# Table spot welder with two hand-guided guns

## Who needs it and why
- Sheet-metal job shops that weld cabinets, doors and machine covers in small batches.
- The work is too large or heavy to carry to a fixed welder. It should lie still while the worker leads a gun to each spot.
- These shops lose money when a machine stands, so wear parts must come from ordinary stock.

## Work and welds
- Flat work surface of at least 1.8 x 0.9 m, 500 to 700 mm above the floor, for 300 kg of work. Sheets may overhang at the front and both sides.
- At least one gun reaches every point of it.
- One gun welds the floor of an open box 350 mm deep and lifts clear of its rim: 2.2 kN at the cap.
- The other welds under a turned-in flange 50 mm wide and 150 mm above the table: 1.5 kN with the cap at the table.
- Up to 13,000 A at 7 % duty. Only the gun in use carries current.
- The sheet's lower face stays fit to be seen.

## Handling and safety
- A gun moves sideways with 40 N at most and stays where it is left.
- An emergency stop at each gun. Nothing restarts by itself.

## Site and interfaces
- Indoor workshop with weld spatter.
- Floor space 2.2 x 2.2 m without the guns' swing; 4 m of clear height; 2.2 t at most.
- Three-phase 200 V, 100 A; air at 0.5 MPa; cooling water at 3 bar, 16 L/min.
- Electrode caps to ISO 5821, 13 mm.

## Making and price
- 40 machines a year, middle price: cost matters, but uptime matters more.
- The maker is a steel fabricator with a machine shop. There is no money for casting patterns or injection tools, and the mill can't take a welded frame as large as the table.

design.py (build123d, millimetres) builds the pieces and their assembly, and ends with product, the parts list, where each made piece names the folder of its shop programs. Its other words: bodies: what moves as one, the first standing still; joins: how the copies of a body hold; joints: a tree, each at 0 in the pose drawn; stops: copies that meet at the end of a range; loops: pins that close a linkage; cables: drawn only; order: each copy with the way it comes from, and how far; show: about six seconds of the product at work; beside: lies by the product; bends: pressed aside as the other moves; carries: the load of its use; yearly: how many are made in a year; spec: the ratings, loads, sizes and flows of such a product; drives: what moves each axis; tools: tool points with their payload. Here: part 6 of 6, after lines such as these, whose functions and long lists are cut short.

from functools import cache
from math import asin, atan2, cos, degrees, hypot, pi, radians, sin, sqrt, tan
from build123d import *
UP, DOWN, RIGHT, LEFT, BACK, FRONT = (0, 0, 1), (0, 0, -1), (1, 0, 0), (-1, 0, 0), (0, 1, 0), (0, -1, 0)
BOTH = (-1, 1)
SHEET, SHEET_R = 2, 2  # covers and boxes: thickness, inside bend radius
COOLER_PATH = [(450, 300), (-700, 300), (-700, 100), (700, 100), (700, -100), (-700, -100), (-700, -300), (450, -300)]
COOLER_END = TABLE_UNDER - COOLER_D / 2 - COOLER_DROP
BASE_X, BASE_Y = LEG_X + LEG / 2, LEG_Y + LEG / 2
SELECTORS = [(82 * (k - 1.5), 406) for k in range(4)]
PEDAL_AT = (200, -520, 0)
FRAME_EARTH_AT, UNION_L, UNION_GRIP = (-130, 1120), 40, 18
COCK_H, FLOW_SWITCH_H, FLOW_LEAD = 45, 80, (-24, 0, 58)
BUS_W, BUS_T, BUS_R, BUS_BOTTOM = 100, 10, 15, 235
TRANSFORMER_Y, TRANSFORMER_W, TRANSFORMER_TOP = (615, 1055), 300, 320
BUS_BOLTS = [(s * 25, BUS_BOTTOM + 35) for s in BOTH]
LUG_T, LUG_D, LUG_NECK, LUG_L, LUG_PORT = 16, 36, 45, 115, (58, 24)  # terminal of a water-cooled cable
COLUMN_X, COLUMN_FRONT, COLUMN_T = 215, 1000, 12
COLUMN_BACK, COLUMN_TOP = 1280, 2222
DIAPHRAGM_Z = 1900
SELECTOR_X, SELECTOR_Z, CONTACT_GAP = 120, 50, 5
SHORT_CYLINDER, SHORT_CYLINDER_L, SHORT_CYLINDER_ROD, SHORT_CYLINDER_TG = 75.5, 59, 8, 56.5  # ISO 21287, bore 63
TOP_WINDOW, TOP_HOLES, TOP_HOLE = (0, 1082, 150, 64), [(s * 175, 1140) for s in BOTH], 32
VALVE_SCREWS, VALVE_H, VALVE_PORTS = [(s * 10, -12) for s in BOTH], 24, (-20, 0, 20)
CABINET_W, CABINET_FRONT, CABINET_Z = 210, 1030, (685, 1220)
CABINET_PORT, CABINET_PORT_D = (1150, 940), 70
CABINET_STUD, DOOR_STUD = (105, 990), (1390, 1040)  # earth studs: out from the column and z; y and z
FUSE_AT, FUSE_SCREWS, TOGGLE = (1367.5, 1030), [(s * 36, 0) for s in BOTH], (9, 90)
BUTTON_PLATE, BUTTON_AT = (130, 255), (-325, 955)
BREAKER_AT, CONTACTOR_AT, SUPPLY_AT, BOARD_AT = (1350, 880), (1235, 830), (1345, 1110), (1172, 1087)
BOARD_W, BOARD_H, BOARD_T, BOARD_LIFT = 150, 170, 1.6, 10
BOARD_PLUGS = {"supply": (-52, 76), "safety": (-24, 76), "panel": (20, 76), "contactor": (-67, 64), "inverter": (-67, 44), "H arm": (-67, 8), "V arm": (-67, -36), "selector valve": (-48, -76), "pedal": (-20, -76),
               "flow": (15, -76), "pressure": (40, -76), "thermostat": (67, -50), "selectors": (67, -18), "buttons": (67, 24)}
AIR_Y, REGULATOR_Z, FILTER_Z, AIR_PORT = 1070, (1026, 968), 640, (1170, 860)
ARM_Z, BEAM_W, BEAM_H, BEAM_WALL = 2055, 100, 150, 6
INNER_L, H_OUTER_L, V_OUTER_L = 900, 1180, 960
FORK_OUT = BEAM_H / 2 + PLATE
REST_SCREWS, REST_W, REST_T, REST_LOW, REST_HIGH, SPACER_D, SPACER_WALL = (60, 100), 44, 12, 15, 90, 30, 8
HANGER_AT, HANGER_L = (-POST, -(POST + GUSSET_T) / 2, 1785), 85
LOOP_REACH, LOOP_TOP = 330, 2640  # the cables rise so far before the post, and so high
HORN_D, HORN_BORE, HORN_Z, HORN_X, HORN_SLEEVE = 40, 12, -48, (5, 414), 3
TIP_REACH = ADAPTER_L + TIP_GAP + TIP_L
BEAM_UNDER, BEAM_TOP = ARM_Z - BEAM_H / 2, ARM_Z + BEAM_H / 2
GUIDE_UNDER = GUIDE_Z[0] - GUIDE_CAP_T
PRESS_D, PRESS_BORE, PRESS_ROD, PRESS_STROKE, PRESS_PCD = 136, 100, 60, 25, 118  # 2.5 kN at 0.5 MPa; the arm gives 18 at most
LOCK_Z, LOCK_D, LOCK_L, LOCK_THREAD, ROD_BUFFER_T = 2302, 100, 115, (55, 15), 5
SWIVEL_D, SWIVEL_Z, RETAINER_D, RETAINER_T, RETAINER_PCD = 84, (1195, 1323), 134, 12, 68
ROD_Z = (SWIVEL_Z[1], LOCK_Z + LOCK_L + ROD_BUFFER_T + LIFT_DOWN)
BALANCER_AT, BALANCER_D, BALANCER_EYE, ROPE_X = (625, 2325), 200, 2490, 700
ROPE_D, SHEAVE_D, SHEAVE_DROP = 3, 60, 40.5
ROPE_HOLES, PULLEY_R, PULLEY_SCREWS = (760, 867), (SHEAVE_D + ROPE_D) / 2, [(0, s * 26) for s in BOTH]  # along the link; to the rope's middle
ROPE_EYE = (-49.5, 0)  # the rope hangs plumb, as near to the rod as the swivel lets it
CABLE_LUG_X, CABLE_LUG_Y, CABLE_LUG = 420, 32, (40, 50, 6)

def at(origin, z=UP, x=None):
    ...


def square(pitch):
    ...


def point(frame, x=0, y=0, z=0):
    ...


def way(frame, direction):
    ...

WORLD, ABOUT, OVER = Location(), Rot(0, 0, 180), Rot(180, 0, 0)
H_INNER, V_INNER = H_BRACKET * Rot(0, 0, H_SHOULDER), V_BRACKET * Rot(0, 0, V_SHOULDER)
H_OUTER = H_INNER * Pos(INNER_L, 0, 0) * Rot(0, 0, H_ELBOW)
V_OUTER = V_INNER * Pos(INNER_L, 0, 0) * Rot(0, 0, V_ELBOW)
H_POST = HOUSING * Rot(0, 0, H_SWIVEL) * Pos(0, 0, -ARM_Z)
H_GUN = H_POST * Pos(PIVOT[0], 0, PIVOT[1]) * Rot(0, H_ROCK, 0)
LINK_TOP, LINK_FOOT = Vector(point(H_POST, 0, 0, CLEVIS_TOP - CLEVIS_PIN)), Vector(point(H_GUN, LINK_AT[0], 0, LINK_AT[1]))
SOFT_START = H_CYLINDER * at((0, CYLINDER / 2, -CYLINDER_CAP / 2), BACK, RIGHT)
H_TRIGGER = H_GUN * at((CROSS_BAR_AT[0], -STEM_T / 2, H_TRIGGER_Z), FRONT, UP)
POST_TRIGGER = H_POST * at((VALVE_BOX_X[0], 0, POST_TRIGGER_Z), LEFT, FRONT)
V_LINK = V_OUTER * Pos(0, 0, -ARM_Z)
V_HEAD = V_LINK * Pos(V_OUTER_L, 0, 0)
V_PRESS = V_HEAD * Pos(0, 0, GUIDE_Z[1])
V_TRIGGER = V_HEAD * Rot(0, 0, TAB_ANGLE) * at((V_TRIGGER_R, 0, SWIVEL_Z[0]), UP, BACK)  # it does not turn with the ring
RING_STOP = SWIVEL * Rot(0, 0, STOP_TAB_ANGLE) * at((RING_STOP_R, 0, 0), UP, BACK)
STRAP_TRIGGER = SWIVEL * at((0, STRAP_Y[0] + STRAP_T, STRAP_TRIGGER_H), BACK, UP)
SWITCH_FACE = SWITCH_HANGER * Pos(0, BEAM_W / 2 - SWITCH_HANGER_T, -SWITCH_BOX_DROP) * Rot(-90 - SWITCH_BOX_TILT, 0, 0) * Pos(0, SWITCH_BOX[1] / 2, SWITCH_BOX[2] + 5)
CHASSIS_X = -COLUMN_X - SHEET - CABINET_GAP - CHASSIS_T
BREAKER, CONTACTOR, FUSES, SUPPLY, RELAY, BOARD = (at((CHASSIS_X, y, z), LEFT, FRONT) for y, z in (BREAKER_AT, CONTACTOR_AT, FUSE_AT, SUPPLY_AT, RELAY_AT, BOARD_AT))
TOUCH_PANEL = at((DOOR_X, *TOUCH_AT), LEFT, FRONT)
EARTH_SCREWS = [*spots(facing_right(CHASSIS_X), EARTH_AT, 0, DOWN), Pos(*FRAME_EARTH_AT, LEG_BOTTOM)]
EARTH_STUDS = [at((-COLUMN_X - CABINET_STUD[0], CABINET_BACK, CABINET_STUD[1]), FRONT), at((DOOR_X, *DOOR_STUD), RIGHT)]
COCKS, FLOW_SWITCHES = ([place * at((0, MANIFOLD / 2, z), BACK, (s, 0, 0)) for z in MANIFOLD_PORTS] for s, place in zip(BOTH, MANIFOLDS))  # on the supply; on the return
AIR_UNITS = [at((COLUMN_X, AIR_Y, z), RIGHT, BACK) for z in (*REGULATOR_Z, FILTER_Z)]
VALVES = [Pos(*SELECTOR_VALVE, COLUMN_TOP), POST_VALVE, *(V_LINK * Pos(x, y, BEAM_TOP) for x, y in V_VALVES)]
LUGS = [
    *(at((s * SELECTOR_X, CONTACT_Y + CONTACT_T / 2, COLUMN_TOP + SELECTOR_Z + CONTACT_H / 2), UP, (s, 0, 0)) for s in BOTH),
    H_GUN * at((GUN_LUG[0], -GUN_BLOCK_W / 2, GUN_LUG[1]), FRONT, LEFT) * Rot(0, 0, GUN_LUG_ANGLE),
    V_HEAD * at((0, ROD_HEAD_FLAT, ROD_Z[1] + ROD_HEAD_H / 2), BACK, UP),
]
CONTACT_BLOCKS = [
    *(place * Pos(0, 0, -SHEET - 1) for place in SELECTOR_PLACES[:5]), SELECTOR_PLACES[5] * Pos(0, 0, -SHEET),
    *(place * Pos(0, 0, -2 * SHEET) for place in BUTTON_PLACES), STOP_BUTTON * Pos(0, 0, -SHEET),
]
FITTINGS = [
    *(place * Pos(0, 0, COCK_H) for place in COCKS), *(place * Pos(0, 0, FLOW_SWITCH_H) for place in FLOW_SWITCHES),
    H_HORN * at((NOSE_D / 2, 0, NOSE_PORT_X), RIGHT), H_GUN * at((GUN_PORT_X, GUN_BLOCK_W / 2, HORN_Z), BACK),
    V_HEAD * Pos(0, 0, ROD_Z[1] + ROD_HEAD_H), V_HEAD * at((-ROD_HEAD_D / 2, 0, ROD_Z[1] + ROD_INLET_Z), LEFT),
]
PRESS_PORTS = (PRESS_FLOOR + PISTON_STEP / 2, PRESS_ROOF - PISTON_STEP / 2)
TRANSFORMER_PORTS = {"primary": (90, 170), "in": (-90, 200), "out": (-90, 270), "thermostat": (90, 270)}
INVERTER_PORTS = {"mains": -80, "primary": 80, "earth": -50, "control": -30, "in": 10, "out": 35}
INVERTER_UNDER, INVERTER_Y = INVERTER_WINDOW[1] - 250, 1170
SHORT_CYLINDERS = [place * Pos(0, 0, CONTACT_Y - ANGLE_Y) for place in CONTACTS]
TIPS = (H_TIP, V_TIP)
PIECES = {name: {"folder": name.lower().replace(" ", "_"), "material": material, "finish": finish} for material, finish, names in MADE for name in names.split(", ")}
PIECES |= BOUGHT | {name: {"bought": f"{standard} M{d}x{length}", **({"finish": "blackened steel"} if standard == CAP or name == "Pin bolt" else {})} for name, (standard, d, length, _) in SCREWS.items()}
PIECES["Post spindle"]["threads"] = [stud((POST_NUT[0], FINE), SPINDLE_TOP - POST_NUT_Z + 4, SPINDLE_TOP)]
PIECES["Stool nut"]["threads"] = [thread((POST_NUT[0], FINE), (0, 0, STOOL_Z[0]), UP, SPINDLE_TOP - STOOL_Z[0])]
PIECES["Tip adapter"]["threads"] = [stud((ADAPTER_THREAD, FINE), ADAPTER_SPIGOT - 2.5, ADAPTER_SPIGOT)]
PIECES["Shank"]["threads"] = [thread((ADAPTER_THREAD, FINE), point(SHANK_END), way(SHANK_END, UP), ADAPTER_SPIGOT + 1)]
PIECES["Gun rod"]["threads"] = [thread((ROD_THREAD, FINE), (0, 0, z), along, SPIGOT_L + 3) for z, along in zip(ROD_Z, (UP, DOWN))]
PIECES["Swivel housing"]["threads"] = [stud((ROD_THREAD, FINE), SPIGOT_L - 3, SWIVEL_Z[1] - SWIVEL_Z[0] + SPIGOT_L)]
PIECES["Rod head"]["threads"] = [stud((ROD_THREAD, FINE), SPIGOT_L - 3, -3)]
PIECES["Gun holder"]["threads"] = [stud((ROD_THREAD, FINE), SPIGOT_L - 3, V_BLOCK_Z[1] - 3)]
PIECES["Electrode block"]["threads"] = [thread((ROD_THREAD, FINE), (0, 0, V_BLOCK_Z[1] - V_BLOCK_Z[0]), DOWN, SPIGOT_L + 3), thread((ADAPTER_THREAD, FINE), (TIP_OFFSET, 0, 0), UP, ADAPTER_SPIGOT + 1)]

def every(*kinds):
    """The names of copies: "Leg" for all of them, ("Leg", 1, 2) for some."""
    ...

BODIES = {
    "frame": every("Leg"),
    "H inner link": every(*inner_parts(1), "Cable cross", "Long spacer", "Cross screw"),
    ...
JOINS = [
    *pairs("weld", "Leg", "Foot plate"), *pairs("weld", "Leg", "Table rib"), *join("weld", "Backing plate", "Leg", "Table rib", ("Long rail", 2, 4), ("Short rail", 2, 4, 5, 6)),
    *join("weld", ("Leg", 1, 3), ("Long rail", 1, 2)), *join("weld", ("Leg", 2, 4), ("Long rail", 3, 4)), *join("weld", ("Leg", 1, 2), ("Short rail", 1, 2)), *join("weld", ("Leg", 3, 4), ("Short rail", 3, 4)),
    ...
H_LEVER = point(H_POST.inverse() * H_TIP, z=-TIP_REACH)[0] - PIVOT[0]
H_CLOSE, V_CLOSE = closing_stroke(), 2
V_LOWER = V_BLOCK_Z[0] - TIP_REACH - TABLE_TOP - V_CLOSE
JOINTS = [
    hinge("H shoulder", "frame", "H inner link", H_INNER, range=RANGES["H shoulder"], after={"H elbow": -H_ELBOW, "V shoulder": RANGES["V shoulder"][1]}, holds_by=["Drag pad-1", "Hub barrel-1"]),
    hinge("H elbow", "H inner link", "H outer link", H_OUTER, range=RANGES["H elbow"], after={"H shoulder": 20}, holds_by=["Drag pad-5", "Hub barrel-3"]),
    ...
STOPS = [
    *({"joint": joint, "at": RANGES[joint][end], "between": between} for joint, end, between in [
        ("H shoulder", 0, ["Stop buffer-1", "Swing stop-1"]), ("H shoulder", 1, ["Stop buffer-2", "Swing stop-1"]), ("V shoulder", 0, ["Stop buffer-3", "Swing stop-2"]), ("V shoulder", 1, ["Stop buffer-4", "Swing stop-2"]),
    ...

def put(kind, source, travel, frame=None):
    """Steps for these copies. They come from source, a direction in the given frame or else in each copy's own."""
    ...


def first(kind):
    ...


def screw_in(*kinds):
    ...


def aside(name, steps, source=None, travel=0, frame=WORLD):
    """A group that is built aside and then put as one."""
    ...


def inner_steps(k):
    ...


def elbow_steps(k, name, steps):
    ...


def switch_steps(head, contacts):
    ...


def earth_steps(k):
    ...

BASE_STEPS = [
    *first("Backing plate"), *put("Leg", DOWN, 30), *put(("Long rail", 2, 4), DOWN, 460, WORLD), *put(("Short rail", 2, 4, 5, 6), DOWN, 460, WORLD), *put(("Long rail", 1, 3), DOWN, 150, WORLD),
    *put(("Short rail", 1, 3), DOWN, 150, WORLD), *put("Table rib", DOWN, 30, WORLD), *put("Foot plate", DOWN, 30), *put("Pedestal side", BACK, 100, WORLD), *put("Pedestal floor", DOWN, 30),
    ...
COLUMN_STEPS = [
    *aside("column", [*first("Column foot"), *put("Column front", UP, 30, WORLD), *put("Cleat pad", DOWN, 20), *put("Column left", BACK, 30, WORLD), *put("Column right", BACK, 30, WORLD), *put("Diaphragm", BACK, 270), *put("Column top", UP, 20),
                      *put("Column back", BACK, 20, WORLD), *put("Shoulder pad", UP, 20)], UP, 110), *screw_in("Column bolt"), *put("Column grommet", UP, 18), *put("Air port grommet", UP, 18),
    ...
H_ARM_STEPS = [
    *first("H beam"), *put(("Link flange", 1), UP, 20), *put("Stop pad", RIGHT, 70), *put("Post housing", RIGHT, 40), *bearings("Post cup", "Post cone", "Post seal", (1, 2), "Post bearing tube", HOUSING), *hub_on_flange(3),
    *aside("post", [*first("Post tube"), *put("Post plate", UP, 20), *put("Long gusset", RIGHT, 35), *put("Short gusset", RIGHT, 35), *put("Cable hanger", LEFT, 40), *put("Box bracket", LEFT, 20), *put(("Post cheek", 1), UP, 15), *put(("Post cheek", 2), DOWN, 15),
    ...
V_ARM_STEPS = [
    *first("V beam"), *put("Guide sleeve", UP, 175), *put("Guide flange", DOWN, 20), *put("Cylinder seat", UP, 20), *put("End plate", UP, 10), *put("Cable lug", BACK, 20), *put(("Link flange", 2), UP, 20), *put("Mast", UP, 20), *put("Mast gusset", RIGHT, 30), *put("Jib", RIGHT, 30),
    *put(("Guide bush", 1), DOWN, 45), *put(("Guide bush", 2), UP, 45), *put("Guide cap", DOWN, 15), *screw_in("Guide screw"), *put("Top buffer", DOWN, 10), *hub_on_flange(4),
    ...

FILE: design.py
ORDER = [
    *BASE_STEPS, *COLUMN_STEPS, *inner_steps(1), *inner_steps(2), *put("Long spacer", UP, 20), *put("Cable cross", UP, 20), *screw_in("Cross screw"),
    *elbow_steps(1, "H arm", H_ARM_STEPS), *elbow_steps(2, "V arm", V_ARM_STEPS),
    *aside("switch panel", [*first("Switch panel"), *put(("Legend plate", 1, 2, 3, 4), UP, 5), *switch_steps(("Selector switch", 1, 2, 3, 4), range(1, 5))], FRONT, 50),
    *put("Front cover", UP, 10), *put("Side cover", UP, 10), *put("Rear cover", BACK, 10, WORLD), *screw_in("Cover screw"),
    *put(("Side hatch", 1), DOWN, 10), *put(("Side hatch", 2), UP, 10), *put("Back hatch", DOWN, 10), *put("Column hatch", DOWN, 10), *put("Hood", UP, 170), *screw_in("Hatch screw", "Hood screw"),
    *aside("door", [*first("Cabinet door"), *put(("Clinch nut", 7, 8, 9, 10), UP, 5), *earth_steps(2), *put("Door gasket", RIGHT, 30), *put("Touch panel", UP, 40), *screw_in("Panel screw"),
                    *put("Breaker handle", UP, 110), *put("Handle nut", UP, 110)], LEFT, 110), *screw_in("Door screw"), *put("Foot switch", FRONT, 30),
]


def on(body, frame, *corners, r=0):
    """Corners of a cable's way, in a frame on a body; r is the radius that it would like to bend with."""
    return [(body, Vector(point(frame, *corner)), r) for corner in corners]


def fixed(*corners):
    return on("frame", WORLD, *corners)


def cable(d, finish, *legs):
    """A cable or hose whose corners are rounded. A corner without a body lies at a joint, between the bodies before and after it."""
    corners = [corner for leg in legs for corner in leg]
    runs = [b[1] - a[1] for a, b in zip(corners, corners[1:])]
    turns = [0, *(tan(radians(a.get_angle(b)) / 2) for a, b in zip(runs, runs[1:])), 0]
    through = [(corners[0][0], corners[0][1], runs[0])]
    for k, (body, place, r) in enumerate(corners[1:-1], 1):
        room = min(runs[k - 1].length / (turns[k - 1] + turns[k] + 1e-6), runs[k].length / (turns[k] + turns[k + 1] + 1e-6))
        back = turns[k] * min(max(r, 3.3 * d), room)
        through += [(body or corners[k - 1][0], place - runs[k - 1].normalized() * back, runs[k - 1]), (body or corners[k + 1][0], place + runs[k].normalized() * back, runs[k])]
    through.append((corners[-1][0], corners[-1][1], runs[-1]))
    through = [through[0], *(b for a, b in zip(through, through[1:-1]) if min((b[1] - a[1]).length, (b[1] - through[-1][1]).length) > 1), through[-1]]
    return {"d": d, "finish": finish, "through": [[body, [round(v, 1) for v in place], [round(v, 3) for v in heading.normalized()]] for body, place, heading in through]}


def back(*legs):
    return [corner for leg in legs for corner in leg][::-1]


def plug(name, lift):
    """Up from a plug of the timer board."""
    return on("frame", BOARD, (*BOARD_PLUGS[name], BOARD_LIFT + 12), (*BOARD_PLUGS[name], lift))


def into_column(name, lift, across, up, x):
    """From a plug through the cabinet's port, as far as x."""
    y, z = CABINET_PORT[0] + across, CABINET_PORT[1] + up
    return plug(name, lift) + fixed((CHASSIS_X - lift, y, z), (x, y, z))


def up_column(side, k, z):
    """From height z beside the inverter, through the diaphragm and one of four places in a hole of the top plate."""
    (x, y), (u, v) = TOP_HOLES[side > 0], square(12)[k]
    return fixed((side * (146 + u), y + v, z), (side * (146 + u), y + v, DIAPHRAGM_Z + 80), (x + side * u, y + v, COLUMN_TOP - 100), (x + side * u, y + v, COLUMN_TOP + 40))


def fitting(k, rise, body="frame"):
    return on(body, FITTINGS[k], (0, 0, 24), (0, 0, 24 + rise))


def manifold_port(k, z):
    """Up from one of the four supply and the four return fittings, to that height."""
    return fitting(k, z - FITTINGS[k].position.Z - 24)


def lug_port(k, body, side, out):
    return on(body, LUGS[k], *[(LUG_PORT[0], side * (LUG_PORT[1] + u), LUG_T / 2) for u in (0, out)])


def lug_end(k, body, out):
    return on(body, LUGS[k], (LUG_L, 0, LUG_T / 2), (LUG_L + out, 0, LUG_T / 2), r=200)


def valve_port(k, body, port, rise):
    """Ports 0 and 2 work, 1 is the supply, 3 the coil."""
    x, y = (VALVE_PORTS[port], 4) if port < 3 else (65, 0)
    return on(body, VALVES[k], (x, y, VALVE_H + 10), (x, y, VALVE_H + 10 + rise))


def contact_lead(k, body, out):
    return on(body, CONTACT_BLOCKS[k], (0, -18, -30), (0, -18 - out, -30))


def flow_lead(k, out, up=0):
    x, y, z = FLOW_LEAD
    return on("frame", FLOW_SWITCHES[k], (x, y, z + up), (x - out, y, z + up))


def inverter_port(name, z):
    return fixed((INVERTER_PORTS[name], INVERTER_Y, INVERTER_UNDER + 6), (INVERTER_PORTS[name], INVERTER_Y, z))


def along_h_arm(y, z):
    """y and z: beside and above the welding cable."""
    return [*on(None, H_INNER, (-55 - y, y, 232 + z), r=130), *on("H inner link", H_INNER, (230, y, 232 + z), (400, y - 20, 96 + z), (620, y - 20, 96 + z), (740, y - 20, 165 + z), r=200),
            *on(None, H_INNER, (INNER_L + 80 - 1.6 * y, y - 20, 165 + z), r=115 - y), *on("H outer link", H_OUTER, (270, y - 10, 165 + z), (420, y, 108 + z), (800, y, 108 + z), r=200)]


def along_v_arm(y, z):
    return [*on(None, V_INNER, (20, y, 145 + z), r=200), *on("V inner link", V_INNER, (250, y, 108 + z), (480, y, 108 + z), (680, y, 168 + z), r=200),
            *on(None, V_INNER, (INNER_L + 75 + 1.4 * y, y, 168 + z), r=125 + y), *on("V outer link", V_OUTER, (235, 66 + y, 140 + z), r=200)]


def over_cylinder(y, out, drop):
    """From the outer link in a free loop over the gun's cylinder, which takes the swivel's turn, and down beside the housing at drop."""
    return [*on("H outer link", H_OUTER, (H_OUTER_L - LOOP_REACH - out, y, LOOP_TOP - ARM_Z + out), r=200), *on(None, H_POST, (*drop, LOOP_TOP + out), r=200), *post((*drop, BEAM_UNDER + 10))]


def through_hanger(x, y):
    return on("H post", H_POST, *[(HANGER_AT[0] + x, HANGER_AT[1] + y, z) for z in (HANGER_AT[2] + HANGER_L + 25, HANGER_AT[2] - 25)], r=200)


def post(*corners):
    return on("H post", H_POST, *corners, r=400)


def head(*corners):
    return on("V outer link", V_LINK, *corners, r=300)


def tie(body, frame, x, y0, y1, z0, z1):
    """A cable tie round the bundle and its rest."""
    return cable(2.5, LEAD, on(body, frame, (x, 0, z0), (x, y1, z0), (x, y1, z1), (x, y0, z1), (x, y0, z0), (x, -3, z0)))


def earth(place, height, *corners):
    return on("frame", place, (0, 0, height), *corners)


def wrapped(thick, start, end, pitch=34, d=6):
    """The spiral wrap of a thick cable, between two of its points."""
    marks = thick["through"][start:end]
    line = Wire([Spline(Vector(a), Vector(b), tangents=[Vector(u), Vector(v)]).edge() for (_, a, u), (_, b, v) in zip(marks, marks[1:])])
    steps, side, through = round(line.length / pitch * 4), Vector(way(H_POST, BACK)), []
    for k in range(steps):
        ahead = line % (k / steps)
        u = ahead.cross(side).normalized()
        out = u.rotate(Axis((0, 0, 0), ahead), 90 * k)
        heading = ahead * pitch + ahead.cross(out) * (pi * thick["d"])
        through.append(["H post", [round(v, 1) for v in line @ (k / steps) + out * (thick["d"] / 2)], [round(v, 3) for v in heading.normalized()]])
    return {"d": d, "finish": "dark grey rubber", "through": through}


# Rails
#   200 V three-phase, 310 A in a weld, as warm as a steady 82 A at 7 % duty: mains cable 4 x 25 mm2, 100 A earth leakage breaker with its handle on the door, contactor, inverter.
#   Earth: from the mains to its own screw on the chassis, and by leads of their own to cabinet, door, inverter, frame, and the welding circuit's table side.
#   280 V at 1 kHz, 400 A in a weld: inverter to transformer; the current coil's pair runs in the same sheath.
#   8.5 V DC, 13000 A at 7 % duty: shunt, riser bar, receiver, one selector contact, water-cooled cable, gun, work, table, return bar.
#   24 V DC, 4.5 A: power supply behind the breaker and two fuses of 3.15 A, to the timer board (fused 2 A, 1.5 A used), and from it to safety relay and touch panel. 5 V, 60 mA: the board's own regulator.
# Outputs of the timer board, 500 mA each: contactor coil (330 mA), inverter's start, selector valve, H gun valve (H arm cable), V press and rod lock valves (V arm cable), 125 mA each.
# Inputs, 24 V at 8 mA through optocouplers: H triggers (H arm cable); V triggers, lock and press switches (V arm cable); pedal; four selectors; five buttons; four flow switches in series, air pressure,
#   transformer's thermostat, inverter ready, and the safety relay's output.
# RS-485 joins timer board, touch panel and inverter. The panel shows faults and sets current and times of each gun's schedules; the selectors choose one, and the board sends its current to the inverter.
# Each gun's two triggers lie in series between the safety relay's 24 V and the coil of the valve that closes the gun. The board reads them behind the second one and switches the coil's other end,
#   so neither board nor pedal can close a gun alone.
# Each gun has a stop button with two contacts, in series on the two channels of the safety relay, which feeds all outputs: the inverter stops, the contactor drops, both guns lose their force,
#   and the lock grips the rod. Nothing comes back until the cabinet's sixth button resets the relay and a trigger is pressed anew.
# Air at 0.5 MPa from the service unit: straight to the valves of selector and rod lock, and by a regulator of its own to each gun's valve.
#   The H cylinder fills through a soft-start valve: it closes at 150 mm/s with 300 N at the cap at most, and gets its full force only once it stands.
# Water at 3 bar: four circuits between the manifolds, each with a cock, a needle valve and a flow switch that opens at two thirds of its flow. Each gun takes 4 L/min, first to its cap and back through its cable;
#   transformer and inverter 4; the table 2.
# The valves of H gun and rod lock have one work port plugged. Where leads or hoses branch or end, their Y-pieces, plugs and ring terminals are left out
LEAD, LOOM, AIR, WATER, EARTH = "black rubber", "dark grey rubber", "black plastic", "black rubber", "#7fae2b plastic"
POLES, T_END = (-1, 0, 1), TRANSFORMER_Y[1]
H_CABLE = cable(LUG_D, LOOM, lug_end(0, "H contact", 140), along_h_arm(0, 0), over_cylinder(0, 0, (-123, -86)), through_hanger(-11, -11),
                post((-98, -62, 1530), (-150, -85, 1330), (-262, -98, 1085), (-280, -98, 920)), on(None, H_POST, (-170, -75, 770), r=400), back(lug_end(2, "H gun", 130)))
POWER = [
    H_CABLE,
    cable(LUG_D, LEAD, lug_end(1, "V contact", 60), along_v_arm(0, 0), head((470, 70, 2158), (720, 80, 2185), (690, 120, 3000)), back(lug_end(3, "V rod", 315))),
    cable(30, LEAD, on("frame", BREAKER, (0, -60, 40), (0, -360, 40)), fixed((CHASSIS_X - 40, 1570, 520), (CHASSIS_X - 40, 1600, 15), (CHASSIS_X - 40, 1750, 15))),
    *(cable(9, LEAD, on("frame", BREAKER, (35 * k, 60, 40), (35 * k, 112 - 12 * k, 40)), on("frame", CONTACTOR, (-18 * k, 162 - 12 * k, 50), (-18 * k, 55, 50))) for k in POLES),
    *(cable(9, LEAD, on("frame", CONTACTOR, (18 * k, -55, 50), (18 * k, -105 + 12 * k, 50)),
            fixed((CHASSIS_X - 50, CABINET_PORT[0] + 12 * k, 725 + 12 * k), (CHASSIS_X - 50, CABINET_PORT[0] + 12 * k, CABINET_PORT[1] - 19), (INVERTER_PORTS["mains"], CABINET_PORT[0] + 12 * k, CABINET_PORT[1] - 19),
                  (INVERTER_PORTS["mains"], INVERTER_Y + 11 * k, 1060), (INVERTER_PORTS["mains"], INVERTER_Y + 11 * k, INVERTER_UNDER + 6))) for k in POLES),
    cable(20, LEAD, fixed((INVERTER_PORTS["primary"], INVERTER_Y, INVERTER_UNDER + 6), (INVERTER_PORTS["primary"], INVERTER_Y, 600), (90, INVERTER_Y, 170), (90, T_END, 170))),
    cable(7, EARTH, on("frame", BREAKER, (-12, -165, 50), (-60, -165, 50), (-60, -110, 50), (-60, -110, 6))),
    cable(5, EARTH, earth(EARTH_SCREWS[1], 6, (0, 0, CHASSIS_X + COLUMN_X + CABINET_STUD[0])), earth(EARTH_STUDS[0], 12)),
    cable(5, EARTH, earth(EARTH_STUDS[0], 12, (0, 0, 60)), fixed((-330, 1390, 1130), (-380, 1390, 1130)), back(earth(EARTH_STUDS[1], 12, (0, 0, 45)))),
    cable(7, EARTH, earth(EARTH_SCREWS[2], 6, (0, 0, 32)), fixed((CHASSIS_X - 32, CABINET_PORT[0] - 7, CABINET_PORT[1] + 21), (INVERTER_PORTS["earth"], CABINET_PORT[0] - 7, CABINET_PORT[1] + 21)), back(inverter_port("earth", 1080))),
    cable(7, EARTH, earth(EARTH_SCREWS[3], 6, (0, 0, 36)), fixed((CHASSIS_X - 36, CABINET_PORT[0] + 6, CABINET_PORT[1] + 6), (-130, CABINET_PORT[0] + 6, CABINET_PORT[1] + 6)), back(earth(EARTH_SCREWS[4], 6, (0, 0, 500)))),
    cable(7, EARTH, earth(EARTH_SCREWS[4], 6, (0, 0, 45)), fixed((-185, 1080, 105), (-185, 555, 105), (BUS_BOLTS[0][0], 555, BUS_BOLTS[0][1]), (BUS_BOLTS[0][0], TRANSFORMER_Y[0] - 2 * BUS_T, BUS_BOLTS[0][1]))),
    *(cable(4, LEAD, on("frame", BREAKER, (35 * k, 60, 22)), on("frame", FUSES, (35 * k + 17.5, -18, 22))) for k in (-1, 0)),
    *(cable(4, LEAD, on("frame", FUSES, (s * 17.5, 18, 22), (s * 17.5, SUPPLY_AT[1] - FUSE_AT[1] - 48, 22))) for s in BOTH),
]
TO_SWITCH_BOX = head((585, -68, 2150), (620, -80, 1900), (630, -80, 1745)) + on("V outer link", SWITCH_FACE, (-20, 110, -46), (-20, 20, -46), (-40, 0, -46))
CONTROL = [
    cable(6, LEAD, plug("supply", 66), on("frame", SUPPLY, (45, 36, 66), (45, 36, 36))),
    cable(8, LEAD, plug("safety", 60), on("frame", RELAY, (110, 0, 60), (49, 0, 60))),
    cable(6, LEAD, plug("panel", 135), on("frame", TOUCH_PANEL, (55, -20, -57), (40, -110, -57), (-10, -110, -57), (0, -30, -57), (0, -30, -32))),
    cable(5, LEAD, plug("contactor", 125), on("frame", CONTACTOR, (0, 75, 125), (0, 75, 92), (0, 30, 92))),
    cable(7, LEAD, plug("buttons", 64), fixed((-297, CABINET_FRONT + 75, BUTTON_AT[1] + 86), (-297, CABINET_FRONT + 42 + SHEET, BUTTON_AT[1] + 86))),
    *(cable(3, LEAD, contact_lead(k, "frame", 12), back(on("frame", CONTACT_BLOCKS[k + 2], (0, 18, -30)))) for k in range(6, 10)),
    cable(3, LEAD, on("frame", CONTACT_BLOCKS[6], (15, 0, -30)), on("frame", CONTACT_BLOCKS[7], (-15, 0, -30))),
    cable(8, LEAD, plug("pedal", 115), fixed(*((CHASSIS_X - 115, y, z) for y, z in ((1090, 900), (1090, 4), (600, 4))), (-60, -560, 4), (60, -330, 4), (200, -330, 20), (200, PEDAL_AT[1] + 85, 20))),
    cable(7, LEAD, into_column("inverter", 105, 18, 17, INVERTER_PORTS["control"]), fixed((INVERTER_PORTS["control"], INVERTER_Y, INVERTER_UNDER + 6))),
    cable(5, LEAD, into_column("flow", 58, -6, -6, -10), fixed((-10, 1144, 360), (120, 1225, 240)), back(flow_lead(3, 45))),
    *(cable(3, LEAD, flow_lead(k, 14, 6), back(flow_lead(k + 1, 14, -6))) for k in range(3)),
    cable(5, LEAD, into_column("pressure", 50, -18, -6, 120), fixed((190, AIR_PORT[0] - 12, AIR_PORT[1]), (337, AIR_PORT[0] - 12, AIR_PORT[1]), (337, AIR_Y + 88, FILTER_Z), (337, AIR_Y + 24, FILTER_Z))),
    cable(5, LEAD, into_column("thermostat", 42, -18, 6, 20), fixed((20, 1132, 270), (90, 1110, 270), (90, T_END, 270))),

    cable(7, LEAD, into_column("selectors", 74, -6, 6, -110), fixed((-110, 1144, 380), (-170, 1000, 380), (-170, -280, 380), (SELECTORS[0][0], -330, SELECTORS[0][1]), (SELECTORS[0][0], 42 - BASE_Y, SELECTORS[0][1]))),
    *(cable(4, LEAD, on("frame", CONTACT_BLOCKS[k], (15, 0, -30)), on("frame", CONTACT_BLOCKS[k + 1], (-15, 0, -30))) for k in range(3)),
    cable(5, LEAD, into_column("selector valve", 66, 6, -6, -170), fixed((-150, 1090, 1100), (-150, 1090, 2000), (39, 1095, 2120), (39, 1095, 2290)), back(valve_port(0, "frame", 3, 34))),
    cable(9, LOOM, into_column("H arm", 95, 6, 17, -140), up_column(-1, 1, 1080), fixed((-420, 1146, 2268)), along_h_arm(-24, -6), over_cylinder(-24, -50, (-82, -108)), through_hanger(18, -22),
          post((-35, -72, 1600), (-50, -72, 1480), (-125, -62, 1360), (-125, -55, 1240), (-108, 0, 1240)), back(contact_lead(12, "H post", 25))),
    cable(3, LEAD, contact_lead(12, "H post", 22), post((-84, 0, 1278)), back(valve_port(1, "H post", 3, 12.5))),
    cable(4, LEAD, contact_lead(12, "H post", 40), on("H post", POST_TRIGGER, (34, -118, 15), (34, 0, 15), (12, 0, 15), r=20)),
    cable(6, LEAD, contact_lead(12, "H post", 60), post((-100, -60, 1150), (-125, -105, 900), (-40, -125, 830), (0, -125, 780), (-60, -125, 745), (-95, -125, 840), (20, -110, 810), (135, -95, 825), (115, -80, 920), (0, -70, 945)),
          on("H gun", H_TRIGGER, (0, -70, 14), (0, -11, 14))),
    cable(9, LOOM, into_column("V arm", 85, 18, 5, 140), up_column(1, 1, 1080), fixed((290, 1146, 2268)), along_v_arm(24, -12), head((400, 94, 2165), (470, 96, 2165), (515, 85, 2222), (520, -55, 2222)), TO_SWITCH_BOX),
    *(cable(4, LEAD, valve_port(k, "V outer link", 3, rise), head((570, -62, 2164 + rise)), TO_SWITCH_BOX) for k, rise in ((2, 22), (3, 40))),  # they go on in the arm cable's sleeve
    cable(6, LEAD, on("V outer link", SWITCH_FACE, (40, 0, -46), (20, 15, -46), (20, 75, -46)), head((742, 55, 1700), (735, 60, 1500), (640, 70, 1470), (515, 70, 1400), (600, 80, 1315), (750, 80, 1420), (740, 72, 1500), (842, 70, 1450)),
          on(None, V_HEAD, (-125, 110, 1200), r=300), on("V rod", V_HEAD, (-125, 95, 1085), (-20, -160, 1085), (5, -175, 1210), r=300), on("V rod", V_TRIGGER, (-45, 0, 15), (-12, 0, 15))),
    cable(5, LEAD, on("V rod", V_TRIGGER, (-12, 6, 15), (-45, 6, 20)), on("V rod", RING_STOP, (50, 0, 24), (17, 0, 24))),  # it goes on in the trigger cable's sheath
    cable(4, LEAD, on("V rod", STRAP_TRIGGER, (-12, 0, 15), (-205, 0, 15), r=300), on("V rod", V_HEAD, (62, 58, 1215), r=300), on("V rod", V_TRIGGER, (45, 0, 15), (12, 0, 15))),  # and so does this one
]


def regulator_out(k, y, z):
    x = COLUMN_X + 60 - 22 * k
    return [*on("frame", AIR_UNITS[k], (21, 0, x - COLUMN_X)), *fixed((x, y, REGULATOR_Z[k]), (x, y, z))]


def short_cylinder_port(k, z, rise):
    return on("frame", SHORT_CYLINDERS[k], (0, SHORT_CYLINDER / 2 + 8, z), (0, SHORT_CYLINDER / 2 + 8 + rise, z))


def press_port(k):
    return on("V outer link", V_PRESS, (-PRESS_D / 2 - 19, 0, PRESS_PORTS[k]), (-PRESS_D / 2 - 60, 0, PRESS_PORTS[k]))


AIR_HOSES = [
    cable(8, AIR, on("frame", AIR_UNITS[2], (0, 26, 22), (0, 120, 22), (-14, 220, 34), (0, 270, 22)), on("frame", AIR_UNITS[1], (0, -21, 22))),
    cable(8, AIR, on("frame", AIR_UNITS[1], (0, 21, 22)), on("frame", AIR_UNITS[0], (0, -21, 22))),
    cable(8, AIR, regulator_out(0, AIR_PORT[0] + 10, AIR_PORT[1] - 6), fixed((-152, AIR_PORT[0] + 10, AIR_PORT[1] - 6)), up_column(-1, 3, 1080), fixed((-430, 1146, 2256)), along_h_arm(-34, -6), over_cylinder(-34, -66, (-58, -116)),
          post((-45, -116, 1830), (-100, -118, 1705), (-160, -122, 1830), (-110, -138, 1975), (-30, -132, 1880), (-30, -95, 1650), (-52, -52, 1500), (-60, -52, 1250), (-150, -52, 1190)), back(valve_port(1, "H post", 1, 85))),
    cable(8, AIR, regulator_out(1, AIR_PORT[0] - 2, AIR_PORT[1] + 10), fixed((152, AIR_PORT[0] - 2, AIR_PORT[1] + 10)), up_column(1, 3, 1080), fixed((300, 1146, 2256)), along_v_arm(34, -12), head((400, 100, 2230), (450, 10, 2250)),
          back(valve_port(2, "V outer link", 1, 86))),
    cable(8, AIR, valve_port(0, "frame", 1, 72), fixed((10, 1055, 2329), (255, 1055, 2329)), along_v_arm(-34, -12), head((390, 30, 2235)), back(valve_port(3, "V outer link", 1, 66))),  # line pressure for the lock
    cable(8, AIR, on("frame", AIR_UNITS[2], (24, 0, 22), (AIR_PORT[0] - AIR_Y, 0, 22)), fixed((COLUMN_X + 22, AIR_PORT[0], AIR_PORT[1] - 14), (170, AIR_PORT[0], AIR_PORT[1] - 14), (150, 1090, 1100), (150, 1090, 2000), (-26, 1092, 2120), (-26, 1092, 2300)),
          back(valve_port(0, "frame", 1, 44))),
    *(cable(6, AIR, valve_port(0, "frame", port, 84 + 8 * k * n), back(short_cylinder_port(k, z, 22 + 8 * k * n))) for k in (0, 1) for n, (port, z) in enumerate(zip((0, 2) if k == 0 else (2, 0), (SHORT_CYLINDER_L - 9, 9)))),
    cable(8, AIR, valve_port(1, "H post", 0, 85), post((-165, 50, 1260), (-70, 50, 1430), (-60, -20, 1600)), back(through_hanger(18, 20)), post((-72, -58, 1990), (-77, -84, 2150)), on("H post", SOFT_START, (84, 0, 21), (32, 0, 21))),
    cable(6, AIR, valve_port(2, "V outer link", 0, 45), head((560, -62, 2200), (770, -62, 2195)), back(press_port(0))),
    cable(6, AIR, valve_port(2, "V outer link", 2, 35), head((560, -70, 2215), (770, -70, 2240)), back(press_port(1))),
    cable(6, AIR, valve_port(3, "V outer link", 2, 35), head((560, 45, 2195), (740, 45, 2190)), on(None, V_LINK, (800, 20, 2360), r=100), on("V piston", V_HEAD, (-LOCK_D / 2 - 50, 0, LOCK_Z + 60), (-LOCK_D / 2 - 10, 0, LOCK_Z + 60))),
]


def transformer_port(name, out):
    x, z = TRANSFORMER_PORTS[name]
    return fixed((x, T_END, z), (x, T_END + out, z))


def table_hose(k, end, x):
    u, v = COOLER_PATH[end]
    return cable(10, WATER, manifold_port(k, 294), fixed((x, 1150, 294), (x, v - 60 * (end == 0), 294), (u, v, 330), (u, v, COOLER_END + UNION_GRIP - UNION_L)))


WATER_HOSES = [
    cable(10, WATER, manifold_port(3, 225), back(transformer_port("in", 90))),
    cable(10, WATER, transformer_port("out", 115), back(inverter_port("in", 400))),
    cable(10, WATER, inverter_port("out", 330), back(manifold_port(7, 260))),
    table_hose(2, 0, -245), table_hose(6, -1, 245),
    cable(10, WATER, manifold_port(5, 364), up_column(-1, 0, 364)[:-1], fixed((-169, 1138, 2310)), back(lug_port(0, "H contact", -1, 4))[1:]),
    cable(10, WATER, manifold_port(4, 384), up_column(1, 0, 384)[:-1], fixed((169, 1138, 2310)), back(lug_port(1, "V contact", 1, 4))[1:]),
    cable(10, WATER, lug_port(2, "H gun", 1, 45), on("H gun", H_GUN, (-20, 40, -125), (110, 40, -60), (250, 45, HORN_Z), (300, 85, HORN_Z), r=40), back(fitting(8, 36, "H gun"))),
    cable(10, WATER, fitting(9, 45, "H gun"), on(None, H_POST, (120, 90, 770), r=200), post((-150, -30, 740), (-250, -68, 920), (-232, -72, 1085), (-122, -66, 1330), (-72, -45, 1530)),
          back(along_h_arm(24, -6), over_cylinder(24, 50, (-152, -46)), through_hanger(-20, 20)), fixed((-350, 1134, 2262)), back(up_column(-1, 2, 340)), back(manifold_port(1, 340))),
    cable(10, WATER, lug_port(3, "V rod", 1, 45), on("V rod", V_HEAD, (60, -20, ROD_Z[1] + 190)), back(fitting(10, 106, "V rod"))),
    cable(10, WATER, fitting(11, 90, "V rod"), on(None, V_LINK, (760, 40, 2950), r=300), head((360, 45, 2800), (355, 42, 2200)), back(along_v_arm(-24, -12)), fixed((270, 1134, 2262)), back(up_column(1, 2, 320)), back(manifold_port(0, 320))),
]
ROPE = cable(ROPE_D, "stainless steel", on("V outer link", V_LINK, (ROPE_X, 0, BALANCER_AT[1] - 118), (V_OUTER_L + ROPE_EYE[0], 0, GUIDE_UNDER - 30), r=PULLEY_R), on("V rod", V_HEAD, (*ROPE_EYE, SWIVEL_Z[0])))
TIES = [
    tie("H inner link", H_INNER, 140, -41, 31, FORK_OUT + REST_HIGH - 1.5, 252),
    tie("H inner link", H_INNER, INNER_L - 80, -61, 30, FORK_OUT + REST_LOW - 1.5, 185),
    tie("V inner link", V_INNER, INNER_L - 80, -47, 41, FORK_OUT + REST_LOW - 1.5, 188),
    cable(2.5, LEAD, on("V outer link", V_LINK * Pos(CABLE_LUG_X, CABLE_LUG_Y, BEAM_TOP), (0, -3, 34), (0, 14, 34), (0, 16, 6), (0, 71, 6), (0, 71, 62), (0, -14, 62), (0, -14, 34), (0, -5, 34))),  # through the lug's eye
    *(tie("H post", H_POST * at(place, (4, -6, 0), heading), 0, -41, 21, -21, 21) for place, heading in (((-124, -73, 1430), (52, 23, 200)), ((-206, -91, 1208), (112, 13, 245)))),
]
CABLES = [*POWER, *CONTROL, *AIR_HOSES, *WATER_HOSES, ROPE, *TIES, wrapped(H_CABLE, -13, -3)]

product = {
    "name": "Table spot welder with two hand-guided guns",
    "yearly": 40,
    "pieces": PIECES,
    "bodies": BODIES,
    "joins": JOINS,
    "joints": JOINTS,
    "stops": STOPS,
    "bends": [[band, "Gun holder-1"] for band in every("Contact band")],
    "loops": [{"between": ["H link", "H gun"], "at": list(LINK_FOOT), "axis": way(H_POST, BACK)}],
    "drives": [  # air at 0.5 MPa, and 0.6 at most. The H cylinder only pulls: vented, it lets the worker rock the gun by its grip, and set the cap on the work before the force comes.
        {"joint": "H cylinder", "by": ["Gun cylinder-1", "Gun cylinder rod-1"], "rated": 3680, "peak": 4410, "speed": 150},  # its seals drag with about 80 N, against 14 from the gun's weight
        {"joint": "V press", "by": ["Press barrel-1", "Press piston-1"], "rated": 2510, "peak": 3010, "speed": 100},
        {"joint": "H select", "by": ["Selector cylinder-1", "Selector cylinder rod-1"], "rated": 1550, "peak": 1870, "speed": 100},
        {"joint": "V select", "by": ["Selector cylinder-2", "Selector cylinder rod-2"], "rated": 1550, "peak": 1870, "speed": 100},
    ],
    "tools": [{"on": f"Electrode cap-{k}", "at": point(tip, z=-TIP_REACH), "payload_kg": 0} for k, tip in enumerate(TIPS, 1)],
    "cables": CABLES,
    "order": ORDER,
    "beside": ["Foot switch-1"],
    "carries": [{"on": ["Table plate-1"], "newtons": 3000}],  # an estimate of the heaviest work
    "show": [
        {"move": {"H shoulder": 18, "H elbow": -6, "H swivel": -35, "H cylinder": 70, "V lift": 200, "H select": CONTACT_GAP}, "seconds": 1.3},
        {"move": {"H cylinder": -H_CLOSE}, "seconds": 0.7},
        {"move": {"H cylinder": 60}, "seconds": 0.6},
        {"move": {"H shoulder": 0, "H elbow": 0, "H swivel": 0, "H select": 0, "V select": CONTACT_GAP, "V shoulder": -18, "V elbow": 8, "V turn": 180}, "seconds": 1.3},
        {"move": {"V lift": -V_LOWER}, "seconds": 0.8},
        {"move": {"V press": V_CLOSE}, "seconds": 0.4},
        {"move": {"V press": 0}, "seconds": 0.3},
        {"move": {"V shoulder": 0, "V elbow": 0, "V turn": 0, "V lift": 0, "V select": 0, "H cylinder": 0}, "seconds": 1.1},
    ],
    "spec": {
        "grams": 1740000,
        "volts": 200,
        "watts": 40000,  # 40 kVA at 50 % duty
        "work": [
            {"drive": "H cylinder", "by": "fluid", "out": "H rock", "travel": 20, "newtons": round(1500 * H_LEVER), "rated": 3680},
            {"drive": "V press", "by": "fluid", "out": "V press", "travel": PRESS_STROKE, "newtons": 2200, "rated": 2510},
        ],
        "flows": [  # in the guns, the bore is the deflector's
            {"of": "water", "bar": 3, "in": [*COOLER_PATH[0], COOLER_END + 3], "out": [*COOLER_PATH[-1], COOLER_END + 3], "bore": 4},
            {"of": "water", "bar": 3, "in": point(FITTINGS[9], z=20), "out": point(FITTINGS[8], z=20), "bore": 3},
            {"of": "water", "bar": 3, "in": point(FITTINGS[11], z=20), "out": point(FITTINGS[10], z=20), "bore": 3},
        ],
        "loads": [{"on": f"Electrode cap-{k}", "newtons": force, "way": list(UP), "at": point(tip, z=-TIP_REACH)} for k, (tip, force) in enumerate(zip(TIPS, (1500, 2200)), 1)] + [{"in": "Press barrel-1", "bar": 6}],
    },
}
